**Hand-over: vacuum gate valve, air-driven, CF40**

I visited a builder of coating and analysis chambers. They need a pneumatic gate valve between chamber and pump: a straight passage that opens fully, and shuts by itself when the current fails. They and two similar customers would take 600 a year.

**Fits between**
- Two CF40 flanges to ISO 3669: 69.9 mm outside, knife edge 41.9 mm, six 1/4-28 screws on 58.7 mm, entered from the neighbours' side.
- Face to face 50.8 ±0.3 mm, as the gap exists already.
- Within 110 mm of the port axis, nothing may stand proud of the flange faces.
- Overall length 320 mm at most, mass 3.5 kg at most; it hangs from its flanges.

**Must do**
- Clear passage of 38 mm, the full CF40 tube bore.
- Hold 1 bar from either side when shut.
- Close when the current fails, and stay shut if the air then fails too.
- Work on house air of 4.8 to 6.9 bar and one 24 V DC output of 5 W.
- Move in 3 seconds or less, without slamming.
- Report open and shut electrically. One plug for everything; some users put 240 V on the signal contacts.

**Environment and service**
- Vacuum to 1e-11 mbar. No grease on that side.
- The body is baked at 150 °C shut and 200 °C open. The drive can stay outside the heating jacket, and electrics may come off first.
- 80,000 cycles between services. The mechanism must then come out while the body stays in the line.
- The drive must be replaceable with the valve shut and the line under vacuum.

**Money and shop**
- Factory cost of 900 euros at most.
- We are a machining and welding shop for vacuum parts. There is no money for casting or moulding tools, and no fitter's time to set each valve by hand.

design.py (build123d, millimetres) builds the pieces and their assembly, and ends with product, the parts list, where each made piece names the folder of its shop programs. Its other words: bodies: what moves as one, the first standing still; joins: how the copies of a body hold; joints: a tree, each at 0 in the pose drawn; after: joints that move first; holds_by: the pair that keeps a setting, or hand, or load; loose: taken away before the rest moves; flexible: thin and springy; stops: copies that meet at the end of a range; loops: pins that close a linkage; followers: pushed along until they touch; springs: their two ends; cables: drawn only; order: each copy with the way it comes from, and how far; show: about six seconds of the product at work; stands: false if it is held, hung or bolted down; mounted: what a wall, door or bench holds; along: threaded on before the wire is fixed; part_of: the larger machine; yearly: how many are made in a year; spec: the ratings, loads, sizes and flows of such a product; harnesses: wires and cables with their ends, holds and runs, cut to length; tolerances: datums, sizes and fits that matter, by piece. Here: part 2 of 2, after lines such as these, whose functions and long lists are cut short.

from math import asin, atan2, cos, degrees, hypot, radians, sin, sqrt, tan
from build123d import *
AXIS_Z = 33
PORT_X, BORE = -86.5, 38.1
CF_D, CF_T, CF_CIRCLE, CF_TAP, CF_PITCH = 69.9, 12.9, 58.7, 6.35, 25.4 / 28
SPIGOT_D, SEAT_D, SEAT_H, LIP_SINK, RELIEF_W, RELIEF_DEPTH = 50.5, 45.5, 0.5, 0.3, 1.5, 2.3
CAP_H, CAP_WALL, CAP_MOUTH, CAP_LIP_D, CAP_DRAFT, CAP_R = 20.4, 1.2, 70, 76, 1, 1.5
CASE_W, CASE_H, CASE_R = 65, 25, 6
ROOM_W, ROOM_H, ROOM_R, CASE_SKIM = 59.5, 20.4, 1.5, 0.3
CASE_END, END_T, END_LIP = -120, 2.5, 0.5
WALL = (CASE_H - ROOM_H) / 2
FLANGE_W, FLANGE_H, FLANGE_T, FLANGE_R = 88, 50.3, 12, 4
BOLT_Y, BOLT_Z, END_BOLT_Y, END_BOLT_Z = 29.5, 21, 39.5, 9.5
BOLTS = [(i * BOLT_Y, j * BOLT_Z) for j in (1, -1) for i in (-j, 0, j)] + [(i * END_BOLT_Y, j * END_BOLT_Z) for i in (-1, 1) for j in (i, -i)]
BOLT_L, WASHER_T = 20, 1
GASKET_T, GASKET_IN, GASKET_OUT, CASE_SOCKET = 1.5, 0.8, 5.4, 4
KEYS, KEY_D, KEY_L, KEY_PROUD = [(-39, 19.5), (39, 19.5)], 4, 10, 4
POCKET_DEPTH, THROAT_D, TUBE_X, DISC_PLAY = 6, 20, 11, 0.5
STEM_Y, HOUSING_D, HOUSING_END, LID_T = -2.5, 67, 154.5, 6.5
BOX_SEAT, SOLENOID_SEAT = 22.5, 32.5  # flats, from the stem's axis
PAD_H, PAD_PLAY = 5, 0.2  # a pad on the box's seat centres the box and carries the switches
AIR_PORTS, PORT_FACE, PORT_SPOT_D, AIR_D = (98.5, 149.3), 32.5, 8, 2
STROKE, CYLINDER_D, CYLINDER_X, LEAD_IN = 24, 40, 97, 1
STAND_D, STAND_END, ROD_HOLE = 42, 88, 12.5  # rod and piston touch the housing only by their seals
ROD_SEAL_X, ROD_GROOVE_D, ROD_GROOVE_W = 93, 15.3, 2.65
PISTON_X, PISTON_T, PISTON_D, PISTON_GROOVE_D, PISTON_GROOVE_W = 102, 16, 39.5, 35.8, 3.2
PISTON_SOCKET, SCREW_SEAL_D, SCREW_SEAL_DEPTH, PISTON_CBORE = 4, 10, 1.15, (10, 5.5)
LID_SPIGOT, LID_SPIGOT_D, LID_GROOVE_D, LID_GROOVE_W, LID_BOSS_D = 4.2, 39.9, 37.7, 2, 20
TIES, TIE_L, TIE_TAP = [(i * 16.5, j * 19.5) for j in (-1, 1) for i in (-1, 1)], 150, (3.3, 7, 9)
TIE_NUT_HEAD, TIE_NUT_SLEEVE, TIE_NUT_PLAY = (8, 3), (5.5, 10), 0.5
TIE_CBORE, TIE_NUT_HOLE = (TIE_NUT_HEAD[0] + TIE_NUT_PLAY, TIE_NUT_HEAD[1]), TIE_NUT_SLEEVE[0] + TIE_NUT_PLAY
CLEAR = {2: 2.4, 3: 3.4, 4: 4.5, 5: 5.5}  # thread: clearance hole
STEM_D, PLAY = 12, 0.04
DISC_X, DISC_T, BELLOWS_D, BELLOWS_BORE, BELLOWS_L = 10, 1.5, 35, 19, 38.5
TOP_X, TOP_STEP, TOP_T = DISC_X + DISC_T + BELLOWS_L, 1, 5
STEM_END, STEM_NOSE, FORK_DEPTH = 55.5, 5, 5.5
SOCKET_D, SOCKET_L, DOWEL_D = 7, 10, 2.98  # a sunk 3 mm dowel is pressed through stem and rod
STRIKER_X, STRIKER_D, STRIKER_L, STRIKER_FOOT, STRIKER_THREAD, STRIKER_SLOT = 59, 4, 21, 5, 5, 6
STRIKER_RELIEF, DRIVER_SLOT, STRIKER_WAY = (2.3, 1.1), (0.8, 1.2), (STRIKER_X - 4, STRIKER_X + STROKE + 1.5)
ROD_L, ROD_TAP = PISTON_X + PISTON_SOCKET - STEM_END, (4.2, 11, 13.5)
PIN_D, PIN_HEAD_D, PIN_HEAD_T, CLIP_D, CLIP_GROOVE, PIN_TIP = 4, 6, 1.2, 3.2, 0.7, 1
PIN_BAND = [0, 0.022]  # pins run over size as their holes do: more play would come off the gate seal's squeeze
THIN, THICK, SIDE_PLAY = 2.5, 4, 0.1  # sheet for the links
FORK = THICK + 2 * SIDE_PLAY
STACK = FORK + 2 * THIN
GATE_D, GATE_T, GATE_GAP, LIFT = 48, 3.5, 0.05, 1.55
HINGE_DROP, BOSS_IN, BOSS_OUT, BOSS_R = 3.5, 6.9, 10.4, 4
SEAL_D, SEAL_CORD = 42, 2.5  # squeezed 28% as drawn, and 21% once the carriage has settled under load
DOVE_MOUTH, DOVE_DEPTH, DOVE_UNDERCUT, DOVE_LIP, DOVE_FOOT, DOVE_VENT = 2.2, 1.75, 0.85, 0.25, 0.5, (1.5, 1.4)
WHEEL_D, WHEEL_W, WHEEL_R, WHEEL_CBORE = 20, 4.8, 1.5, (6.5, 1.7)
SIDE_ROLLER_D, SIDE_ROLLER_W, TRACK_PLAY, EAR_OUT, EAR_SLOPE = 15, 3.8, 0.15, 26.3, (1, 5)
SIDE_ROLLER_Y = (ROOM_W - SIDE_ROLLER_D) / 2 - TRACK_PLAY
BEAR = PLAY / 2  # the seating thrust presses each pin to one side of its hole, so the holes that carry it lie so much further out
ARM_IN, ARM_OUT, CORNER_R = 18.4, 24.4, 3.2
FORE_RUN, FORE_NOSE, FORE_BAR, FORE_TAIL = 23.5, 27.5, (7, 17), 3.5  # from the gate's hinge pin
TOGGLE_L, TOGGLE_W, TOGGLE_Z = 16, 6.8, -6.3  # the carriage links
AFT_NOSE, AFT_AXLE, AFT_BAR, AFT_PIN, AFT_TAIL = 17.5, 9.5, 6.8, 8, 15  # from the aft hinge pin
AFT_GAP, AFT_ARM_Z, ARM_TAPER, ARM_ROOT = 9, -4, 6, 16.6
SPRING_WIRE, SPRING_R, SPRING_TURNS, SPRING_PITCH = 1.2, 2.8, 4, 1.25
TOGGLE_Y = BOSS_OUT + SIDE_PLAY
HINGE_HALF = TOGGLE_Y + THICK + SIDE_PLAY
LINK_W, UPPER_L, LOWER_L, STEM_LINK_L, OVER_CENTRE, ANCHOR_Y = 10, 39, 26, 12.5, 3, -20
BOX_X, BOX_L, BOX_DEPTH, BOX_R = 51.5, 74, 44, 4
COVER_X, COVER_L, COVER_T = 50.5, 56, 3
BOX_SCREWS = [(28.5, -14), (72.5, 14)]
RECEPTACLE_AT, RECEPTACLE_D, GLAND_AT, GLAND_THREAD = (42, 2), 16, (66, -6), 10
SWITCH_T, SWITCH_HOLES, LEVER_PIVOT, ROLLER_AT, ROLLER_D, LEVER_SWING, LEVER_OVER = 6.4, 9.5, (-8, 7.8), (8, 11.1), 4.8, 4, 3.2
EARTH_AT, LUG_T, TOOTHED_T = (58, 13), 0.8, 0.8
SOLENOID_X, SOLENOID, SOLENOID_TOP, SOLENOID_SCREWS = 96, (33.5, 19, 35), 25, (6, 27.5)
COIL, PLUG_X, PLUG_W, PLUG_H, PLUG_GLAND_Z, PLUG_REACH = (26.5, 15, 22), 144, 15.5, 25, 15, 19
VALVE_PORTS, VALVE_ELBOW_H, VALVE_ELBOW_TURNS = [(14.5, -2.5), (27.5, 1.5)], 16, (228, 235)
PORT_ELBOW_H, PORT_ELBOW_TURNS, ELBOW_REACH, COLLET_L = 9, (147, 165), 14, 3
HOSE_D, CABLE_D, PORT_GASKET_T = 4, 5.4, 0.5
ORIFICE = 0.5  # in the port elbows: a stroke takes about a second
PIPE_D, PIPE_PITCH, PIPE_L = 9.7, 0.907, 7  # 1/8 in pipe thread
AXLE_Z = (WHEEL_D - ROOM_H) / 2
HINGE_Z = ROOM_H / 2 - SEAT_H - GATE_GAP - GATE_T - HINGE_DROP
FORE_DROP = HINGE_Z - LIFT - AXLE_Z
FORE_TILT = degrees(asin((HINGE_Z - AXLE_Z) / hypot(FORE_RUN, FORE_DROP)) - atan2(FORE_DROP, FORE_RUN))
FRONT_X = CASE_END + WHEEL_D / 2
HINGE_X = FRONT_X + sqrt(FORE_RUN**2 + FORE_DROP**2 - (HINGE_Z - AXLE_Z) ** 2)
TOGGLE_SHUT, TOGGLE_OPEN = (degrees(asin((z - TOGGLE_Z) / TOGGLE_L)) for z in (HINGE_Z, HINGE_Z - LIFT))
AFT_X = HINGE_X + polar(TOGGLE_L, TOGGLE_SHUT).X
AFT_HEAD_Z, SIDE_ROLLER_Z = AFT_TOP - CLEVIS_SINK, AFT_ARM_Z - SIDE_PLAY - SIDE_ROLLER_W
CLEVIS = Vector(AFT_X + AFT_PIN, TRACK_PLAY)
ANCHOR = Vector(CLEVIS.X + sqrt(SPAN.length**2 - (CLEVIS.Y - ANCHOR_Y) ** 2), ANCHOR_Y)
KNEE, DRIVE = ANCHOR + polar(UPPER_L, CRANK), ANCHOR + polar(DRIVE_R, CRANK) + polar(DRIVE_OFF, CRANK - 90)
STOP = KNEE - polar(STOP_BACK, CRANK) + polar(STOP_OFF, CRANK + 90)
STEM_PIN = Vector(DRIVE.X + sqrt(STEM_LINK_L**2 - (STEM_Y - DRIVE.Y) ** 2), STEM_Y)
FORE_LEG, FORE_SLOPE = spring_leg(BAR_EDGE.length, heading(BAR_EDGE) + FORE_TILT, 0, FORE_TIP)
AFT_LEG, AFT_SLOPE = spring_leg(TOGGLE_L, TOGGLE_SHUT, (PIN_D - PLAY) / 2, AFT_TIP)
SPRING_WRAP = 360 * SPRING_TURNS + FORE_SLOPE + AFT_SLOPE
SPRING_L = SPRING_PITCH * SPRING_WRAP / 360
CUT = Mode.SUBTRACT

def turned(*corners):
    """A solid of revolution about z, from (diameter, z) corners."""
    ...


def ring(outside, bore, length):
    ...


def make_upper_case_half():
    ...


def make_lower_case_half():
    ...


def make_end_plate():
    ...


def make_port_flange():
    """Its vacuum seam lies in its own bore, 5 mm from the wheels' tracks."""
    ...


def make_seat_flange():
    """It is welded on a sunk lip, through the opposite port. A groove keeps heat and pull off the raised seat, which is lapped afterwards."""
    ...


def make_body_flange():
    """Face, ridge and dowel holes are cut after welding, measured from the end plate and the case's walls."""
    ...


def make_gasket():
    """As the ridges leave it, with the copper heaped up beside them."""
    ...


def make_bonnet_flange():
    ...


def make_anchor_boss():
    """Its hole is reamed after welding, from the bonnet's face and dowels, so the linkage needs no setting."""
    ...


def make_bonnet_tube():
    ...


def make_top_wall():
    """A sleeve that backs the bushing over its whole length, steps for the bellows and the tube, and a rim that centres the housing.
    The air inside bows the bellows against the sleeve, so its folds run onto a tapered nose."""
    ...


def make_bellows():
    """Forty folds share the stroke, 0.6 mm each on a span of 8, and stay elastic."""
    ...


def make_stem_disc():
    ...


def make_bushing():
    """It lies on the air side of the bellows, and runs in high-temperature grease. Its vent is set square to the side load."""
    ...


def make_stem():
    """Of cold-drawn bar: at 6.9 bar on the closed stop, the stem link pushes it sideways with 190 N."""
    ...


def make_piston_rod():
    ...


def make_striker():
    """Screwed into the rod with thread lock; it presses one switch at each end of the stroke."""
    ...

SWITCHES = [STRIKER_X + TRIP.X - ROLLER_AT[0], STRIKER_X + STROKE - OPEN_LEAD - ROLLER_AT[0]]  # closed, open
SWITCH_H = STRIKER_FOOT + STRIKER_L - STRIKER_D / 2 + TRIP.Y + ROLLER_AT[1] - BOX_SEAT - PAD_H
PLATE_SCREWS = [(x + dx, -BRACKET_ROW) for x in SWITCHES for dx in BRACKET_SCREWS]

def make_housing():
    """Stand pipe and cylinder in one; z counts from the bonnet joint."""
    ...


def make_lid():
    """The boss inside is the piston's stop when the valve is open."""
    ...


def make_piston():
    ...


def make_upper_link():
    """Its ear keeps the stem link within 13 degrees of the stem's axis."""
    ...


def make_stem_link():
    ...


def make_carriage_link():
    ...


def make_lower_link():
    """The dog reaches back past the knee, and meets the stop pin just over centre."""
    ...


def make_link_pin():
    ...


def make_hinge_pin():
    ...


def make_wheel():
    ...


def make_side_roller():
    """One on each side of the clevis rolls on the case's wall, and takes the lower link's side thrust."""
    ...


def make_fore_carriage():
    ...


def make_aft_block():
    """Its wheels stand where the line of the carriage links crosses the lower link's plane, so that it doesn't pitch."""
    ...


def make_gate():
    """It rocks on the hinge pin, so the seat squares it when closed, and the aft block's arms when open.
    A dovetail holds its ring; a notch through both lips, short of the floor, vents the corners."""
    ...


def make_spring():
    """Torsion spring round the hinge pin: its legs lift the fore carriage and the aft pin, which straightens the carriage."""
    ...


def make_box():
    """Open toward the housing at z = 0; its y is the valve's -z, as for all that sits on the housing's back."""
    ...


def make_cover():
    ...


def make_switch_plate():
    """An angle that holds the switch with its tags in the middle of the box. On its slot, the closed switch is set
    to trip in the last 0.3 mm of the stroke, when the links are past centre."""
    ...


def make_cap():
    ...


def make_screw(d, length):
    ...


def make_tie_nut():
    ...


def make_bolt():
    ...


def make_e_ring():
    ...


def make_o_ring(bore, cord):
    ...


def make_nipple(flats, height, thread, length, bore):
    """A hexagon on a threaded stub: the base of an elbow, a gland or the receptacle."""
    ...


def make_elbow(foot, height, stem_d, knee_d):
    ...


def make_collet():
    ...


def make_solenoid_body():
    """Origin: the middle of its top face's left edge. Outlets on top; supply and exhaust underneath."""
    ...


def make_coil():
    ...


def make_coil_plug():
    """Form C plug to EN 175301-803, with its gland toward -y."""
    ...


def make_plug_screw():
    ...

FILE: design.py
def make_gland():
    with BuildPart() as p:
        add(make_nipple(13, 3.5, GLAND_THREAD, 6, CABLE_D))
        add(turned((CABLE_D, 3.5), (12.5, 3.5), (12.5, 11), (9, 15), (CABLE_D, 15)))
    return p.part


def make_receptacle():
    with BuildPart() as p:
        add(make_nipple(19, 2.5, RECEPTACLE_D, 8, 12))
        add(turned((0, -10), (12, -10), (12, 0), (RECEPTACLE_D, 0), (RECEPTACLE_D, 9), (0, 9)))
    return p.part


def make_mating_plug():
    with BuildPart() as p:
        add(turned((0, 6), (RECEPTACLE_D, 6), (RECEPTACLE_D, 0), (20, 0), (20, 11), (18, 11), (18, 34), (14, 37), (14, 43), (7, 43), (7, 34), (0, 34)))
        with Locations((0, 0, 40)):
            Box(6, 18, 6)  # cable clamp
    return p.part


def make_switch():
    with BuildPart() as p:
        with Locations((0, 1.8)):
            Box(19.8, 9.4, SWITCH_T)
        with Locations((0, -4.2)), GridLocations(8, 0, 3, 1):
            Box(0.6, 2.8, 2.4)  # solder tags
        with Locations(LEVER_PIVOT):
            Cylinder(0.5, SWITCH_T)
            with Locations((0, -0.5, 2.6), (0, -0.5, -2.6)):
                Box(3, 3.4, 1.2)
        with GridLocations(SWITCH_HOLES, 0, 2, 1):
            Hole(CLEAR[2] / 2)
    return p.part


def make_switch_lever():
    """Pressed; its origin is the pivot."""
    x, y = ROLLER_AT[0] - LEVER_PIVOT[0], ROLLER_AT[1] - LEVER_PIVOT[1]
    with BuildPart() as p:
        with BuildSketch():
            Polygon((0, -0.2), (x + 1, -0.2), (x + 1, y), (x - 1, y), (x - 1, 0.2), (0, 0.2), align=None)
            with Locations((x, y)):
                Circle(ROLLER_D / 2)
            Circle(1)
            Circle(0.53, mode=CUT)
        extrude(amount=1.9, both=True)
    return p.part


# ---------------------------------------------------------------- places
X, Y, Z = Vector(1, 0, 0), Vector(0, 1, 0), Vector(0, 0, 1)


def at(x, y=0, z=0):
    return Vector(x, y, z + AXIS_Z)


def facing(point, way, x_dir=None):
    """Puts a piece's origin at a point, and its z along a way."""
    return Plane(point, x_dir or (Y if abs(way.X) else X), way).location


def on_stem(x, way=X, y=0, z=0):
    return facing(at(x, STEM_Y + y, z), way)


def on_carriage(x, y=0, z=0):
    return at(x, CLEVIS.Y + y, z)


def on_back(x, z, out=0):
    return facing(at(x, STEM_Y + BOX_SEAT + out, z), Y)


def between(a, b, z):
    return facing(at(a.X, a.Y, z), Z, b - a)


def point(place, x=0, y=0, z=0):
    return (place * Pos(x, y, z)).position


def way(place, x=0, y=0, z=0):
    return point(place, x, y, z) - place.position


SIDES = (1, -1)
AXLES = [(x, s) for x in (FRONT_X, AFT_X - AFT_AXLE) for s in SIDES]
WHEELS = [facing(on_carriage(x, s * (ARM_OUT + SIDE_PLAY), AXLE_Z), s * Y) for x, s in AXLES]
SIDE_ROLLERS = [on_carriage(CLEVIS.X, s * SIDE_ROLLER_Y, SIDE_ROLLER_Z) for s in SIDES]
# Pins 1 to 4 carry the wheels, and bear on one side of their bores; then drive, stop, knee, stem, clevis, anchor and the side rollers.
PINS = [facing(point(w, z=WHEEL_W - WHEEL_CBORE[1]) - BEAR * load, -way(w, z=1), Z) for w, load in zip(WHEELS, (X, X, Z, Z))]
PINS += [facing(at(v.X, v.Y, STACK / 2), -Z, d) for v, d in ((DRIVE, Y), (STOP, Y), (KNEE, Y), (STEM_PIN, X))]
PINS += [facing(on_carriage(CLEVIS.X, 0, AFT_HEAD_Z), -Z, -X), facing(at(ANCHOR.X, ANCHOR.Y, STACK / 2), -Z, X)]
PINS += [facing(roller + STACK * Z, -Z, -s * Y) for roller, s in zip(SIDE_ROLLERS, SIDES)]
HINGES = [on_carriage(HINGE_X, 0, HINGE_Z), on_carriage(AFT_X, 0, TOGGLE_Z)]
SPRING = facing(HINGES[0] - Y * SPRING_L / 2, Y) * Rot(0, 0, -90 - FORE_SLOPE)
SWITCH_PLACES = [on_back(x, 0, PAD_H + SWITCH_H) * Rot(-90, 0, 0) for x in SWITCHES]
VALVE = Pos(at(SOLENOID_X, STEM_Y + SOLENOID_SEAT + SOLENOID[1] / 2, SOLENOID_TOP))
PLUG = VALVE * Pos(PLUG_X - SOLENOID_X, 0)
PORT_ELBOWS = [facing(at(x, STEM_Y - PORT_FACE - PORT_GASKET_T), -Y) * Rot(0, 0, a) for x, a in zip(AIR_PORTS, PORT_ELBOW_TURNS)]
VALVE_ELBOWS = [VALVE * Pos(*xy) * Rot(0, 0, a) for xy, a in zip(VALVE_PORTS, VALVE_ELBOW_TURNS)]
PORT_COLLETS = [e * Pos(ELBOW_REACH, 0, PORT_ELBOW_H) * Rot(0, 90, 0) for e in PORT_ELBOWS]
VALVE_COLLETS = [e * Pos(ELBOW_REACH, 0, VALVE_ELBOW_H) * Rot(0, 90, 0) for e in VALVE_ELBOWS]
RECEPTACLE, GLAND = on_back(*RECEPTACLE_AT, BOX_DEPTH + COVER_T), on_back(*GLAND_AT, BOX_DEPTH + COVER_T)

if __name__ == "__main__":
    cap, bolt, washer = make_cap(), make_bolt(), ring(8.2, 5.3, WASHER_T)
    wheel, link_pin, hinge_pin, e_ring, collet = make_wheel(), make_link_pin(), make_hinge_pin(), make_e_ring(), make_collet()
    assembly = Compound(children=[
        facing(at(PORT_X), Z) * make_upper_case_half(),  # Upper case half-1
        facing(at(PORT_X), -Z) * make_lower_case_half(),  # Lower case half-1
        facing(at(CASE_END), -X) * make_end_plate(),  # End plate-1
        facing(at(PORT_X, 0, CASE_H / 2), Z) * make_seat_flange(),  # Seat flange-1
        facing(at(PORT_X, 0, -CASE_H / 2), -Z) * make_port_flange(),  # Port flange-1
        *[facing(at(PORT_X, 0, s * (AXIS_Z - CAP_H)), s * Z) * cap for s in SIDES],  # Shipping cap
        facing(at(0), -X) * make_body_flange(),  # Body flange-1
        facing(at(-GASKET_T / 2), X) * make_gasket(),  # Bonnet gasket-1
        facing(at(0), X) * make_bonnet_flange(),  # Bonnet flange-1
        *[facing(at(-FLANGE_T, y, z), -X) * washer for y, z in BOLTS],  # Washer
        *[facing(at(-FLANGE_T - WASHER_T, y, z), -X) * bolt for y, z in BOLTS],  # Bonnet bolt
        *[facing(at(-KEY_PROUD, y, z), X) * ring(KEY_D, 0, KEY_L) for y, z in KEYS],  # Bonnet dowel
        between(ANCHOR, ANCHOR + X, -THICK / 2) * make_anchor_boss(),  # Anchor boss-1
        on_stem(TUBE_X) * make_bonnet_tube(),  # Bonnet tube-1
        on_stem(TOP_X) * make_top_wall(),  # Top wall-1
        on_stem(TOP_X + TOP_T) * Rot(0, 0, 90) * make_bushing(),  # Guide bushing-1
        on_stem(DISC_X + DISC_T) * make_bellows(),  # Bellows-1
        on_stem(DISC_X) * make_stem_disc(),  # Stem disc-1
        on_stem(STEM_PIN.X) * make_stem(),  # Stem-1
        on_stem(STEM_END) * make_piston_rod(),  # Piston rod-1
        on_stem(STEM_END - SOCKET_L / 2, Z, z=-5) * ring(3, 0, 10),  # Rod pin-1
        on_stem(STRIKER_X, Y, STRIKER_FOOT) * make_striker(),  # Striker-1
        on_stem(0) * make_housing(),  # Housing-1
        on_stem(ROD_SEAL_X) * make_o_ring(11.5, 2),  # Rod seal-1
        on_stem(PISTON_X) * make_piston(),  # Piston-1
        on_stem(PISTON_X + PISTON_T / 2) * make_o_ring(35.5, 2.5),  # Piston seal-1
        on_stem(PISTON_X + PISTON_SOCKET + SCREW_SEAL_DEPTH / 2) * make_o_ring(7, 1.5),  # Screw seal-1
        on_stem(PISTON_X + PISTON_T - PISTON_CBORE[1]) * make_screw(5, 16),  # Piston screw, thread lock-1
        on_stem(HOUSING_END) * make_lid(),  # Cylinder lid-1
        on_stem(HOUSING_END - LID_SPIGOT / 2) * make_o_ring(37.5, 1.5),  # Lid seal-1
        *[on_stem(FLANGE_T - TIE_TAP[1] + TIE_L, X, y, z) * ring(4, 0, -TIE_L) for y, z in TIES],  # Tie rod, thread lock
        *[on_stem(HOUSING_END + LID_T - TIE_CBORE[1], X, y, z) * make_tie_nut() for y, z in TIES],  # Tie rod nut
        *[between(ANCHOR, KNEE, z) * make_upper_link() for z in (FORK / 2, -STACK / 2)],  # Upper link
        between(DRIVE, STEM_PIN, -THICK / 2) * make_stem_link(),  # Stem link-1
        between(KNEE, CLEVIS, -THICK / 2) * make_lower_link(),  # Lower link-1
        Pos(on_carriage(AFT_X)) * make_aft_block(),  # Aft block-1
        *[facing(HINGES[0] + y * Y, Y, HINGES[1] - HINGES[0]) * make_carriage_link() for y in (TOGGLE_Y, -TOGGLE_Y - THICK)],  # Carriage link
        Pos(HINGES[0]) * Rot(0, -FORE_TILT, 0) * make_fore_carriage(),  # Fore carriage-1
        Pos(HINGES[0]) * make_gate(),  # Gate-1
        Pos(HINGES[0] + Z * (HINGE_DROP + GATE_T + (GATE_GAP - DOVE_DEPTH) / 2)) * make_o_ring(SEAL_D - SEAL_CORD, SEAL_CORD),  # Gate seal-1
        SPRING * make_spring(),  # Carriage spring-1
        *[place * wheel for place in WHEELS],  # Wheel
        *[Pos(place) * make_side_roller() for place in SIDE_ROLLERS],  # Side roller
        *[place * link_pin for place in PINS],  # Link pin
        *[facing(h, Y) * hinge_pin for h in HINGES],  # Hinge pin
        *[place * Pos(0, 0, STACK + SIDE_PLAY) * e_ring for place in PINS],  # E-ring
        *[facing(h + s * HINGE_HALF * Y, s * Y, Z) * e_ring for h in HINGES for s in SIDES],  # E-ring
        *[on_back(x, 0, PAD_H) * make_switch_plate() for x in SWITCHES],  # Switch plate
        *[on_back(x, z, PAD_H + THIN) * make_screw(3, 8) for x, z in PLATE_SCREWS],  # Plate screw
        *[place * make_switch() for place in SWITCH_PLACES],  # Switch
        *[place * Pos(*LEVER_PIVOT) * Rot(0, 0, a) * make_switch_lever() for place, a in zip(SWITCH_PLACES, (0, LEVER_SWING))],  # Switch lever
        *[facing(point(place, s * SWITCH_HOLES / 2, 0, -SWITCH_T / 2), Z) * make_screw(2, 10) for place in SWITCH_PLACES for s in SIDES],  # Switch screw
        on_back(*EARTH_AT, PAD_H + LUG_T) * make_screw(3, 6),  # Earth screw-1
        on_back(BOX_X, 0) * make_box(),  # Indicator box-1
        on_back(COVER_X, 0, BOX_DEPTH) * make_cover(),  # Connector plate-1
        *[on_back(x, z, BOX_DEPTH + COVER_T) * ring(8, 4.3, TOOTHED_T) for x, z in BOX_SCREWS],  # Toothed washer
        *[on_back(x, z, BOX_DEPTH + COVER_T + TOOTHED_T) * make_screw(4, 50) for x, z in BOX_SCREWS],  # Box screw
        RECEPTACLE * make_receptacle(),  # Receptacle-1
        RECEPTACLE * Pos(0, 0, -COVER_T - 3) * make_nipple(19, 3, 0, 0, RECEPTACLE_D),  # Receptacle nut-1
        RECEPTACLE * Pos(0, 0, 3) * make_mating_plug(),  # Mating plug-1
        GLAND * make_gland(),  # Cable gland-1
        VALVE * make_solenoid_body(),  # Solenoid valve-1
        VALVE * Pos(SOLENOID[0], 0) * make_coil(),  # Solenoid coil-1
        VALVE * Pos(SOLENOID[0] + COIL[0] - 2.5, -COIL[1] / 2, -5) * Rot(90, 0, 0) * make_plug_screw(),  # Coil earth stud-1
        *[facing(point(VALVE, x, SOLENOID[1] / 2, -SOLENOID_TOP), Y) * make_screw(3, 25) for x in SOLENOID_SCREWS],  # Solenoid screw
        PLUG * make_coil_plug(),  # Coil plug-1
        PLUG * Pos(0, 0, PLUG_H - 2.5) * make_plug_screw(),  # Coil plug fastener-1
        *[place * Pos(0, 0, -PORT_GASKET_T) * ring(7, 5, PORT_GASKET_T) for place in PORT_ELBOWS],  # Sealing washer
        *[place * make_nipple(6.4, 5, 5, 4.5, AIR_D) for place in PORT_ELBOWS],  # Port elbow base
        *[place * make_elbow(5, PORT_ELBOW_H, 6.4, 7) for place in PORT_ELBOWS],  # Port elbow
        *[place * collet for place in PORT_COLLETS],  # Port elbow collet
        *[place * make_nipple(10, 5, PIPE_D, 5, AIR_D) for place in VALVE_ELBOWS],  # Valve elbow base
        *[place * make_elbow(5, VALVE_ELBOW_H, 9, 5.5) for place in VALVE_ELBOWS],  # Valve elbow
        *[place * collet for place in VALVE_COLLETS],  # Valve elbow collet
    ])


# ---------------------------------------------------------------- product
def n(name, *numbers):
    return [f"{name}-{i}" for i in numbers]


def made(folder, material="stainless steel 304L", finish="stainless steel", **more):
    return {"folder": folder, "material": material, "finish": finish, **more}


def unit(name, finish, material, grams, *threads):
    return {"bought": name, "finish": finish, "material": material, "grams": grams, **({"threads": list(threads)} if threads else {})}


def thread(male, d, pitch, start, end, x=0, y=0):
    return {"male": male, "d": d, "pitch": pitch, "from": [x, y, start], "to": [x, y, end]}


def hinge(name, on, moves, where, axis, swing=None, **more):
    return {"name": name, "type": "hinge", "on": on, "moves": moves, "at": where, "axis": axis, **({"range": swing} if swing else {}), **more}


def put(copies, source=None, travel=30, **more):
    return {"put": [copies] if isinstance(copies, str) else copies, **({"from": source, "travel": travel} if source else {}), **more}


def pinned(*numbers):
    """Each pin goes in from its head's side, and its E-ring across it."""
    return [step for i in numbers for step in (put(f"Link pin-{i}", -way(PINS[i - 1], z=1), 15), put(f"E-ring-{i}", -way(PINS[i - 1], 1), 10))]


def with_rings(*numbers):
    return n("Link pin", *numbers) + n("E-ring", *numbers)


def pin_holes(*places):
    return [{"at": place, "size": "H7", "position": 0.05} for place in places]


def elbow(kind, i):
    return [f"{kind} elbow base-{i}", f"{kind} elbow-{i}", f"{kind} elbow collet-{i}"]


def air_line(name, i, length, *points):
    ends = {end: {"on": f"{end.title()} elbow collet-{i + 1}", "by": "fitting", "at": point(c[i], z=COLLET_L), "out": way(c[i], z=1)}
            for end, c in (("port", PORT_COLLETS), ("valve", VALVE_COLLETS))}
    return {"name": name, "ends": ends, "runs": [["port", length, *points, "valve"]],
            "cables": [{"kind": "black PU hose", "d": HOSE_D, "from": "port", "to": "valve"}]}


def switch_end(i):
    return {"on": f"Switch-{i + 1}", "by": "solder", "at": point(SWITCH_PLACES[i], -4, -5.6), "out": Y,
            "pins": {tag: point(SWITCH_PLACES[i], x, -5.6) for tag, x in (("COM", -8), ("NO", 0))}}


ALUMINIUM, HARD, BLACK = "aluminium 6061-T6", "stainless steel 17-4PH", "black anodised"
PILOT = "4/2 solenoid valve 24 V DC 4 W, spring return, 1/8 in ports, with form C plug"
SWITCH = "subminiature roller-lever microswitch 5 A 250 V"
CONNECTOR = "7-pin circular receptacle M16, 5 A 250 V"
PORT_FITTING, VALVE_FITTING = f"push-in elbow M5 for 4 mm tube, {ORIFICE} mm orifice", "push-in elbow R1/8 for 4 mm tube"
COIL_CORES = [("+24V", "brown"), ("0V", "blue"), ("PE", "green-yellow")]
FACE_Z, CAP_LIFT = CASE_H / 2 + CF_T, 70
ROOF, FLOOR = "Upper case half-1", "Lower case half-1"
UNCAPPED = {"upper cap": CAP_LIFT, "lower cap": CAP_LIFT}
TRAVEL, BUCKLE = 46, TOGGLE_SHUT - TOGGLE_OPEN

product = {
    "name": "Pneumatic UHV gate valve, CF40",
    "yearly": 600,
    "pieces": {
        "Upper case half": made("upper_case_half"), "Lower case half": made("lower_case_half"),
        "End plate": made("end_plate"), "Seat flange": made("seat_flange"), "Port flange": made("port_flange"),
        "Body flange": made("body_flange"), "Bonnet flange": made("bonnet_flange"), "Bonnet gasket": made("gasket", "copper OFHC", "copper", set=True),
        "Shipping cap": unit("push-on cap for 2.75 in flange", "#c4222a plastic", "LDPE", 9) | {"flexible": True},
        "Anchor boss": made("anchor_boss"), "Bonnet tube": made("bonnet_tube"), "Top wall": made("top_wall"),
        "Guide bushing": made("bushing", "bronze CuSn12", "bronze"), "Bellows": made("bellows", "stainless steel 316L"),
        "Stem disc": made("stem_disc"), "Stem": made("stem"),
        "Piston rod": made("piston_rod", threads=[{"male": False, "d": 3, "pitch": 0.5, "from": [STRIKER_FOOT, 0, STRIKER_X - STEM_END],
                                                   "to": [-STRIKER_FOOT, 0, STRIKER_X - STEM_END]}, thread(False, 5, 0.8, ROD_L, ROD_L - ROD_TAP[1])]),
        "Striker": made("striker", threads=[thread(True, 3, 0.5, -STRIKER_RELIEF[1], -STRIKER_THREAD)]),
        "Housing": made("housing", ALUMINIUM, BLACK), "Cylinder lid": made("lid", ALUMINIUM, BLACK), "Piston": made("piston", ALUMINIUM, "aluminium"),
        "Upper link": made("upper_link", HARD), "Stem link": made("stem_link", HARD), "Lower link": made("lower_link", HARD),
        "Carriage link": made("carriage_link", HARD), "Link pin": made("link_pin", HARD), "Hinge pin": made("hinge_pin", HARD),
        "Aft block": made("aft_block"), "Fore carriage": made("fore_carriage"), "Gate": made("gate"), "Wheel": made("wheel", "stainless steel 440C"),
        "Side roller": made("side_roller", "stainless steel 440C"), "Carriage spring": made("spring", "stainless spring steel 301"),
        "Switch plate": made("switch_plate", "aluminium 5052-H32", "aluminium"),
        "Indicator box": made("box", ALUMINIUM, BLACK), "Connector plate": made("cover", ALUMINIUM, BLACK),
        "Bonnet bolt": unit(f"twelve-point bolt M5x{BOLT_L}, stainless, silver plated", "stainless steel", "stainless steel 304", 5, thread(True, 5, 0.8, 0, -BOLT_L)),
        "Tie rod nut": unit("sleeve nut M4x10, hexagon socket, stainless", "stainless steel", "stainless steel 304", 2, thread(False, 4, 0.7, -1, -TIE_NUT_SLEEVE[1])),
        "Washer": unit("narrow washer 5.3 x 8.2 x 1, stainless", "stainless steel", "stainless steel 304", 0.3),
        "Toothed washer": unit("toothed lock washer DIN 6798 A 4.3, stainless", "stainless steel", "stainless steel 304", 0.2),
        **{name: {"bought": size, "finish": "stainless steel", "material": "stainless steel 304"} for name, size in {
            "Tie rod, thread lock": f"ROD M4x{TIE_L}", "Piston screw, thread lock": "ISO4762 M5x16", "Plate screw": "ISO4762 M3x8",
            "Switch screw": "ISO4762 M2x10", "Box screw": "ISO4762 M4x50", "Solenoid screw": "ISO4762 M3x25",
            "Earth screw": "ISO4762 M3x6", "Bonnet dowel": "ISO2338 4x10", "Rod pin": "ISO2338 3x10", "E-ring": "DIN6799 3.2"}.items()},
        **{name: {"bought": f"ORING {size}", "finish": "black rubber", "material": "rubber FKM"} for name, size in {
            "Gate seal": "39x2.5", "Rod seal": "11.5x2", "Piston seal": "35.5x2.5", "Screw seal": "7x1.5", "Lid seal": "37.5x1.5"}.items()},
        "Switch": unit(SWITCH, "black plastic", "PBT-GF30", 2), "Switch lever": unit(SWITCH, "stainless steel", "stainless steel 304", 0.3),
        "Receptacle": unit(CONNECTOR, "black plastic", "PA6", 10, thread(True, RECEPTACLE_D, 0.75, 0, -8), thread(True, RECEPTACLE_D, 0.75, 3, 9)),
        "Receptacle nut": unit("panel nut M16x0.75", "nickel", "brass C360", 3, thread(False, RECEPTACLE_D, 0.75, 0, 3)),
        "Mating plug": unit("7-pin circular cable plug M16, with cable clamp", "black plastic", "PA6", 15, thread(False, RECEPTACLE_D, 0.75, 0, 6)),
        "Cable gland": unit("cable gland M10x1 for 4 to 6 mm cable", "black plastic", "PA6", 3, thread(True, GLAND_THREAD, 1, 0, -6)),
        "Solenoid valve": unit(PILOT, "aluminium", ALUMINIUM, 60, *[thread(False, PIPE_D, PIPE_PITCH, 0, -PIPE_L, *xy) for xy in VALVE_PORTS]),
        "Solenoid coil": unit(PILOT, "black plastic", "PA6-GF30", 50), "Coil earth stud": unit(PILOT, "#2f9e5b paint", "brass C360", 0.25),
        "Coil plug": unit(PILOT, "black plastic", "PA6-GF30", 12), "Coil plug fastener": unit(PILOT, "zinc steel", "mild steel S235", 0.25),
        "Sealing washer": unit("sealing washer M5, nylon", "black plastic", "PA6", 0.01),
        "Port elbow base": unit(PORT_FITTING, "brass", "brass C360", 2, thread(True, 5, 0.8, 0, -4.5)),
        "Port elbow": unit(PORT_FITTING, "#d4d4d0 plastic", "PBT-GF30", 1), "Port elbow collet": unit(PORT_FITTING, "#e8541e plastic", "acetal (POM)", 0.2),
        "Valve elbow base": unit(VALVE_FITTING, "nickel", "brass C360", 6, thread(True, PIPE_D, PIPE_PITCH, 0, -5)),
        "Valve elbow": unit(VALVE_FITTING, "black plastic", "PBT-GF30", 2), "Valve elbow collet": unit(VALVE_FITTING, "#d4d4d0 plastic", "acetal (POM)", 0.2),
    },
    "bodies": {
        "frame": [FLOOR],
        "stem": ["Stem-1", "Stem disc-1", "Piston rod-1", "Rod pin-1", "Striker-1", "Piston-1", "Piston seal-1", "Screw seal-1",
                 "Piston screw, thread lock-1", *with_rings(8)],
        "stem link": ["Stem link-1"],
        "upper links": [*n("Upper link", 1, 2), *with_rings(5, 6, 7)],
        "lower link": ["Lower link-1"],
        "aft carriage": ["Aft block-1", "Hinge pin-2", *n("E-ring", 15, 16), *with_rings(3, 4, 9, 11, 12)],
        "carriage links": n("Carriage link", 1, 2),
        "fore carriage": ["Fore carriage-1", "Carriage spring-1", "Hinge pin-1", *n("E-ring", 13, 14), *with_rings(1, 2)],
        "gate": ["Gate-1", "Gate seal-1"],
        **{f"wheel {i}": [f"Wheel-{i}"] for i in (1, 2, 3, 4)}, **{f"side roller {i}": [f"Side roller-{i}"] for i in (1, 2)},
        "closed lever": ["Switch lever-1"], "open lever": ["Switch lever-2"],
        "upper cap": ["Shipping cap-1"], "lower cap": ["Shipping cap-2"],
    },
    # TIG without filler: flanges and bonnet tube from inside, and stitched outside; case, end plate and top wall right through, under purge.
    # The bellows is welded by micro-plasma
    "joins": [
        *[[a, b, "weld"] for a, b in (
            (ROOF, FLOOR), ("Seat flange-1", ROOF), ("Port flange-1", FLOOR),
            ("End plate-1", ROOF), ("End plate-1", FLOOR), ("Body flange-1", ROOF), ("Body flange-1", FLOOR),
            ("Anchor boss-1", "Bonnet flange-1"), ("Bonnet tube-1", "Bonnet flange-1"), ("Top wall-1", "Bonnet tube-1"),
            ("Bellows-1", "Top wall-1"), ("Stem disc-1", "Stem-1"))],
        ["Guide bushing-1", "Top wall-1", "press"], ["Rod pin-1", "Stem-1", "press"], ["Rod pin-1", "Piston rod-1", "press"],
        *[[dowel, "Bonnet flange-1", "press"] for dowel in n("Bonnet dowel", 1, 2)],
    ],
    "joints": [
        {"name": "stroke", "type": "slide", "on": "frame", "moves": "stem", "at": at(TOP_X, STEM_Y), "axis": X, "range": [0, STROKE],
         "holds_by": ["Piston seal-1", "Housing-1"]},
        hinge("stem link", "stem", "stem link", at(*STEM_PIN), Z, [-23, 1]),
        hinge("crank", "frame", "upper links", at(*ANCHOR), Z, [-77, 0]),
        hinge("knee", "upper links", "lower link", at(*KNEE), Z, [0, 144]),
        {"name": "travel", "type": "slide", "on": "frame", "moves": "aft carriage", "at": on_carriage(AFT_X - AFT_AXLE), "axis": X, "range": [-0.1, TRAVEL]},
        hinge("buckle", "aft carriage", "carriage links", HINGES[1], Y, [-BUCKLE, 0.3]),
        hinge("fore", "carriage links", "fore carriage", HINGES[0], Y, [-0.5, BUCKLE + FORE_TILT + 0.2]),
        hinge("gate tilt", "fore carriage", "gate", HINGES[0], Y, [-FORE_TILT, 0]),
        *[hinge(f"wheel {i + 1}", "fore carriage" if i < 2 else "aft carriage", f"wheel {i + 1}", w.position, Y) for i, w in enumerate(WHEELS)],
        *[hinge(f"side roller {i + 1}", "aft carriage", f"side roller {i + 1}", roller, Z) for i, roller in enumerate(SIDE_ROLLERS)],
        hinge("closed switch", "frame", "closed lever", point(SWITCH_PLACES[0], *LEVER_PIVOT), -Z, [0, LEVER_SWING]),
        hinge("open switch", "frame", "open lever", point(SWITCH_PLACES[1], *LEVER_PIVOT), -Z, [-LEVER_SWING - LEVER_OVER, 0]),
        *[{"name": name, "type": "slide", "on": "frame", "moves": name, "at": at(PORT_X, 0, s * CASE_H), "axis": s * Z, "range": [0, CAP_LIFT],
           "loose": True} for name, s in (("upper cap", 1), ("lower cap", -1))],
    ],
    "loops": [
        {"between": ["stem link", "upper links"], "at": at(*DRIVE), "axis": Z},
        {"between": ["lower link", "aft carriage"], "at": at(*CLEVIS), "axis": Z},
    ],
    "followers": [
        *[{"joint": joint, "between": [wheel, wall], "toward": -1} for wheel in n("Wheel", 1, 2)
          for joint, wall in (("buckle", "End plate-1"), ("fore", FLOOR))],
        {"joint": "gate tilt", "between": ["Gate-1", "Seat flange-1"], "toward": -1},  # only its seal touches the seat
        {"joint": "closed switch", "between": ["Switch lever-1", "Striker-1"], "toward": 1},
        {"joint": "open switch", "between": ["Switch lever-2", "Striker-1"], "toward": 1},
    ],
    "stops": [{"joint": "stroke", "at": 0, "between": ["Lower link-1", "Link pin-6"]},
              {"joint": "stroke", "at": STROKE, "between": ["Piston-1", "Cylinder lid-1"]}],
    "springs": [
        {"copy": "Bellows-1", "from": ["stem", at(DISC_X + DISC_T, STEM_Y)], "to": ["frame", at(TOP_X, STEM_Y)]},
        {"copy": "Carriage spring-1", "from": ["fore carriage", point(SPRING, SPRING_R, -FORE_LEG)],
         "to": ["aft carriage", point(SPRING * Rot(0, 0, SPRING_WRAP), SPRING_R, AFT_LEG, SPRING_L)]},
    ],
    "order": [
        # The seams of case and end plate are dressed flush before the flanges go on; the seat flange is welded while the opposite port is still open
        {"group": "body", "steps": [put(FLOOR), put(ROOF, Z), put("End plate-1", -X), put("Seat flange-1", Z), put("Port flange-1", -Z),
                                    put("Body flange-1", X)]},
        {"group": "stem", "steps": [put("Stem-1"), put("Stem disc-1", -X), put("Piston rod-1", X), put("Rod pin-1", Z),
                                    put("Bellows-1", X, 110), put("Top wall-1", X, 70)]},
        {"group": "gate", "steps": [put("Fore carriage-1"), put("Wheel-1", Y), put("Wheel-2", -Y), *pinned(1, 2), put("Carriage spring-1", X),
                                    put("Gate-1", Z), put(n("Carriage link", 1, 2), -Z), put("Hinge pin-1", Y, 50), put(n("E-ring", 13, 14), -Z),
                                    put("Gate seal-1", Z)]},
        {"group": "carriage", "steps": [put("Aft block-1"), put("Lower link-1", X), *pinned(9), put("@gate", Z), put("Hinge pin-2", Y, 50),
                                        put(n("E-ring", 15, 16), -Z), put("Wheel-3", Y), put("Wheel-4", -Y), *pinned(3, 4),
                                        put(n("Side roller", 1, 2), -Z), *pinned(11, 12)]},
        {"group": "housing", "steps": [put("Housing-1"), put("Rod seal-1", X, 70)]},
        {"group": "piston", "steps": [put("Piston-1"), put("Piston seal-1", X), put("Screw seal-1", -X)]},
        {"group": "lid", "steps": [put("Cylinder lid-1"), put("Lid seal-1", -X)]},
        *[{"group": f"switch {i}", "steps": [put(f"Switch plate-{i}"), put([f"Switch-{i}", f"Switch lever-{i}"], Z),
                                             put(n("Switch screw", 2 * i - 1, 2 * i), Z)]} for i in (1, 2)],
        {"group": "connector plate", "steps": [put("Connector plate-1"), put("Receptacle-1", Y), put("Receptacle nut-1", -Y), put("Cable gland-1", Y)]},
        put("Bonnet flange-1"), put("Anchor boss-1", -X), put("Bonnet tube-1", X), put(n("Bonnet dowel", 1, 2), -X),
        put("@stem", X, 80), put("Guide bushing-1", X, 80), put("Stem link-1", -X), *pinned(8),
        put(n("Upper link", 1, 2), -X), *pinned(10, 5), put("@carriage", -X), *pinned(7, 6),
        # The body goes on with the carriage drawn back
        put("Bonnet gasket-1", -X, 130), put("@body", -X, 130),
        *[put(n(name, *row), path=[-24 * X, 30 * side]) for name in ("Washer", "Bonnet bolt")
          for row, side in (((1, 2, 3), Z), ((4, 5, 6), -Z), ((7, 8), -Y), ((9, 10), Y))],
        put(n("Tie rod, thread lock", 1, 2, 3, 4), X), put("@housing", X, 150), put("Striker-1", Y, 40), put("@piston", X, 60),
        put("Piston screw, thread lock-1", X, 70), put("@lid", X), put(n("Tie rod nut", 1, 2, 3, 4), X),
        put("@switch 1", Y), put("@switch 2", Y), put(n("Plate screw", 1, 2, 3, 4), Y), put("Earth screw-1", Y),
        put(["Solenoid valve-1", "Solenoid coil-1", "Coil earth stud-1", "Coil plug-1", "Coil plug fastener-1"], Y), put(n("Solenoid screw", 1, 2), Y),
        put(n("Sealing washer", 1, 2), -Y), *[put(elbow(kind, i), source) for kind, source in (("Port", -Y), ("Valve", Z)) for i in (1, 2)],
        put("Indicator box-1", Y), put("@connector plate", Y), put(n("Toothed washer", 1, 2), Y), put(n("Box screw", 1, 2), Y, 60), put("Mating plug-1", Y),
        put("Shipping cap-1", Z), put("Shipping cap-2", -Z),
    ],
    "harnesses": [
        air_line("Opening air", 0, 97, at(74, -39, 20), at(69, -30, 32), at(71, -15, 39), at(82, 5, 41)),
        air_line("Closing air", 1, 112, at(117, -42, 12), at(101, -36, 25), at(95, -23, 36), at(96, -2, 41)),
        {"name": "Controls", "after": "Earth screw-1",  # all solder tags are sleeved
         "ends": {"socket": {"on": "Receptacle-1", "by": "solder", "at": point(RECEPTACLE, z=-10), "out": -Y,
                             "pins": {str(i + 1): point(RECEPTACLE * Rot(0, 0, 60 * i), 4 if i < 6 else 0, 0, -10) for i in range(7)}},
                  "closed": switch_end(0), "open": switch_end(1),
                  "earth": {"on": "Earth screw-1", "by": "ring M3", "at": on_back(*EARTH_AT, PAD_H).position, "out": -X, "row": Y},
                  "coil": {"on": "Solenoid coil-1", "drawn": "Coil plug-1", "by": "screw", "at": point(PLUG, 0, -PLUG_REACH, PLUG_GLAND_Z), "out": -Y},
                  "jacket": {"by": "strip", "at": point(GLAND, z=-10), "along": -Y}},
         "holds": {"gland": {"by": "Cable gland-1", "at": point(GLAND, z=13), "along": -Y},
                   "branch": {"at": on_back(56, 13, 24).position, "along": X}},
         "runs": [{"via": ["coil", 222, at(142.5, 13, 40), at(138, 6.5, 40), at(131, 2.5, 39), at(123, 1.5, 38), at(113, 3.5, 36), at(100, 9, 32), at(86, 16, 30), at(73, 26, 29),
                           at(59, 43, 29), at(49, 63, 29), at(45, 80, 27), at(46, 95, 21), at(52, 106, 12), at(61, 105, 1), at(66, 94, -5), "gland"], "dressed": True}, ["gland", 23, "jacket"],
                  ["socket", 30, "branch"], ["branch", 35, "jacket"], ["branch", 50, "closed"], ["branch", 50, "open"], ["branch", 60, "earth"]],
         "cables": [{"kind": "3x0.5 grey PVC cable", "d": CABLE_D, "from": "coil", "to": "jacket",
                     "cores": [[net, str(i + 1), str(i + 1), colour, 0.17] for i, (net, colour) in enumerate(COIL_CORES)]}],
         "wires": [*[[net, f"jacket.{i + 1}", f"socket.{i + 1}", f"0.5 mm2 {colour}", 0.17] for i, (net, colour) in enumerate(COIL_CORES[:2])],
                   ["PE", "jacket.3", "earth.1", "0.5 mm2 green-yellow"], ["PE", "socket.3", "earth.1", "0.75 mm2 green-yellow"],
                   ["CLOSED COM", "socket.4", "closed.COM", "AWG20 black PTFE", 5], ["CLOSED NO", "socket.5", "closed.NO", "AWG20 red PTFE", 5],
                   ["OPEN COM", "socket.6", "open.COM", "AWG20 white PTFE", 5], ["OPEN NO", "socket.7", "open.NO", "AWG20 orange PTFE", 5]]},
    ],

    "spec": {
        "mates": [["Seat flange-1", "CF40 flange", at(PORT_X, 0, FACE_Z), Z], ["Port flange-1", "CF40 flange", at(PORT_X, 0, -FACE_Z), -Z]],
        "vacuum": [ROOF, FLOOR, "End plate-1", "Seat flange-1", "Port flange-1", "Body flange-1", "Bonnet gasket-1", "Bonnet flange-1",
                   "Bonnet tube-1", "Top wall-1", "Bellows-1", "Stem disc-1", "Gate-1"],
        # Only the body is baked, uncapped: 150 C closed, or 200 C while air holds it open; the actuator stays outside the jacket.
        # The bar are the drive air's
        "mbar": 1e-11, "bake_c": 200, "bar": 6.9, "volts": 24, "watts": 4, "grams": 2700,
        "flows": [{"of": "vacuum", "bar": 1, "in": at(PORT_X, 0, FACE_Z - 3), "out": at(PORT_X, 0, 3 - FACE_Z), "bore": BORE,
                   "open": {"stroke": STROKE, **UNCAPPED}, "shut": {"stroke": 0, **UNCAPPED}}],
        # 870 N seats the gate against 1 bar, but only as the links go straight: 410 N of the piston's 600 at 4.8 bar
        "work": [{"drive": "stroke", "by": "fluid", "out": "travel", "travel": 44, "newtons": 870, "rated": 600}],
        "loads": [{"in": "Housing-1", "bar": 6.9}, {"in": ROOF, "bar": 1}, {"joint": "travel", "newtons": 870},  # the case's is outside
                  {"on": "Gate-1", "newtons": 650, "way": -Z, "at": at(HINGE_X, 0, HINGE_Z + HINGE_DROP + GATE_T)}],  # seal and air
    },
    "tolerances": {
        "Seat flange": {"general": "ISO 2768-fH", "features": [{"at": [(BORE + SEAT_D) / 4, 0, -WALL - SEAT_H], "place": 0.03, "ra": 0.8}]},
        **{f"{half} case half": {"general": "ISO 2768-mK", "features": [{"at": [BORE, 0, z / 2], "place": 0.05} for z in (ROOM_H, CASE_H)]}
           for half in ("Upper", "Lower")},
        "Gate": {"general": "ISO 2768-fH", "features": [{"at": [SEAL_D / 2, 0, HINGE_DROP + GATE_T - DOVE_DEPTH], "place": 0.03, "ra": 0.8},
                                                        *pin_holes([0, BOSS_OUT - 1, -BEAR])]},
        **{name: {"general": "ISO 2768-fH", "features": [{"at": [x, 0, THIN / 2], "size": "H9", "position": 0.05} for x in (-BEAR, length + BEAR)]}
           for name, length in (("Upper link", UPPER_L), ("Lower link", LOWER_L), ("Carriage link", TOGGLE_L))},
        **{name: {"general": "ISO 2768-fH", "features": pin_holes(*places)} for name, places in {
            "Anchor boss": [[-BEAR, 0, THIN / 2]],
            "Fore carriage": [[BEAR, BOSS_IN - 1, 0], *[[-FORE_RUN - PLAY, s * (ARM_OUT - 1), -FORE_DROP] for s in SIDES]],
            "Aft block": [[-BEAR, BOSS_OUT - 1, TOGGLE_Z], [AFT_PIN + BEAR, 0, AFT_ARM_Z],
                          *[[-AFT_AXLE, s * (ARM_OUT - 1), AXLE_Z - PLAY] for s in SIDES]]}.items()},
        **{name: {"general": "ISO 2768-mK", "features": [{"at": [d / 2, 0, THIN], "size": band}]} for name, d, band in (
            ("Link pin", PIN_D - PLAY, PIN_BAND), ("Hinge pin", PIN_D - PLAY, PIN_BAND), ("Wheel", WHEEL_D, "js9"), ("Side roller", SIDE_ROLLER_D, "js9"))},
        "Body flange": {"general": "ISO 2768-mK", "features": [{"at": [BOLT_Y / 2, BOLT_Z, 0], "place": 0.05}]},  # from the end plate
        "Housing": {"general": "ISO 2768-mK", "features": [  # as coated
            {"at": [CYLINDER_D / 2, 0, PISTON_X], "size": "H8", "ra": 0.8}, {"at": [-STAND_D / 2, 0, TOP_X], "size": "H8", "position": 0.05},
            {"at": [ROD_HOLE / 2, 0, STAND_END + 1], "size": "JS10", "position": 0.05}]},
        "together": [["Stem", "Piston rod"]],
    },
    "show": [{"move": {"upper cap": CAP_LIFT}, "seconds": 1}, {"move": {"stroke": STROKE}, "seconds": 2}, {"move": {"stroke": 0}, "seconds": 2},
             {"move": {"upper cap": 0}, "seconds": 1}],
    "stands": False, "mounted": ["Seat flange-1", "Port flange-1"], "part_of": "vacuum system",
}
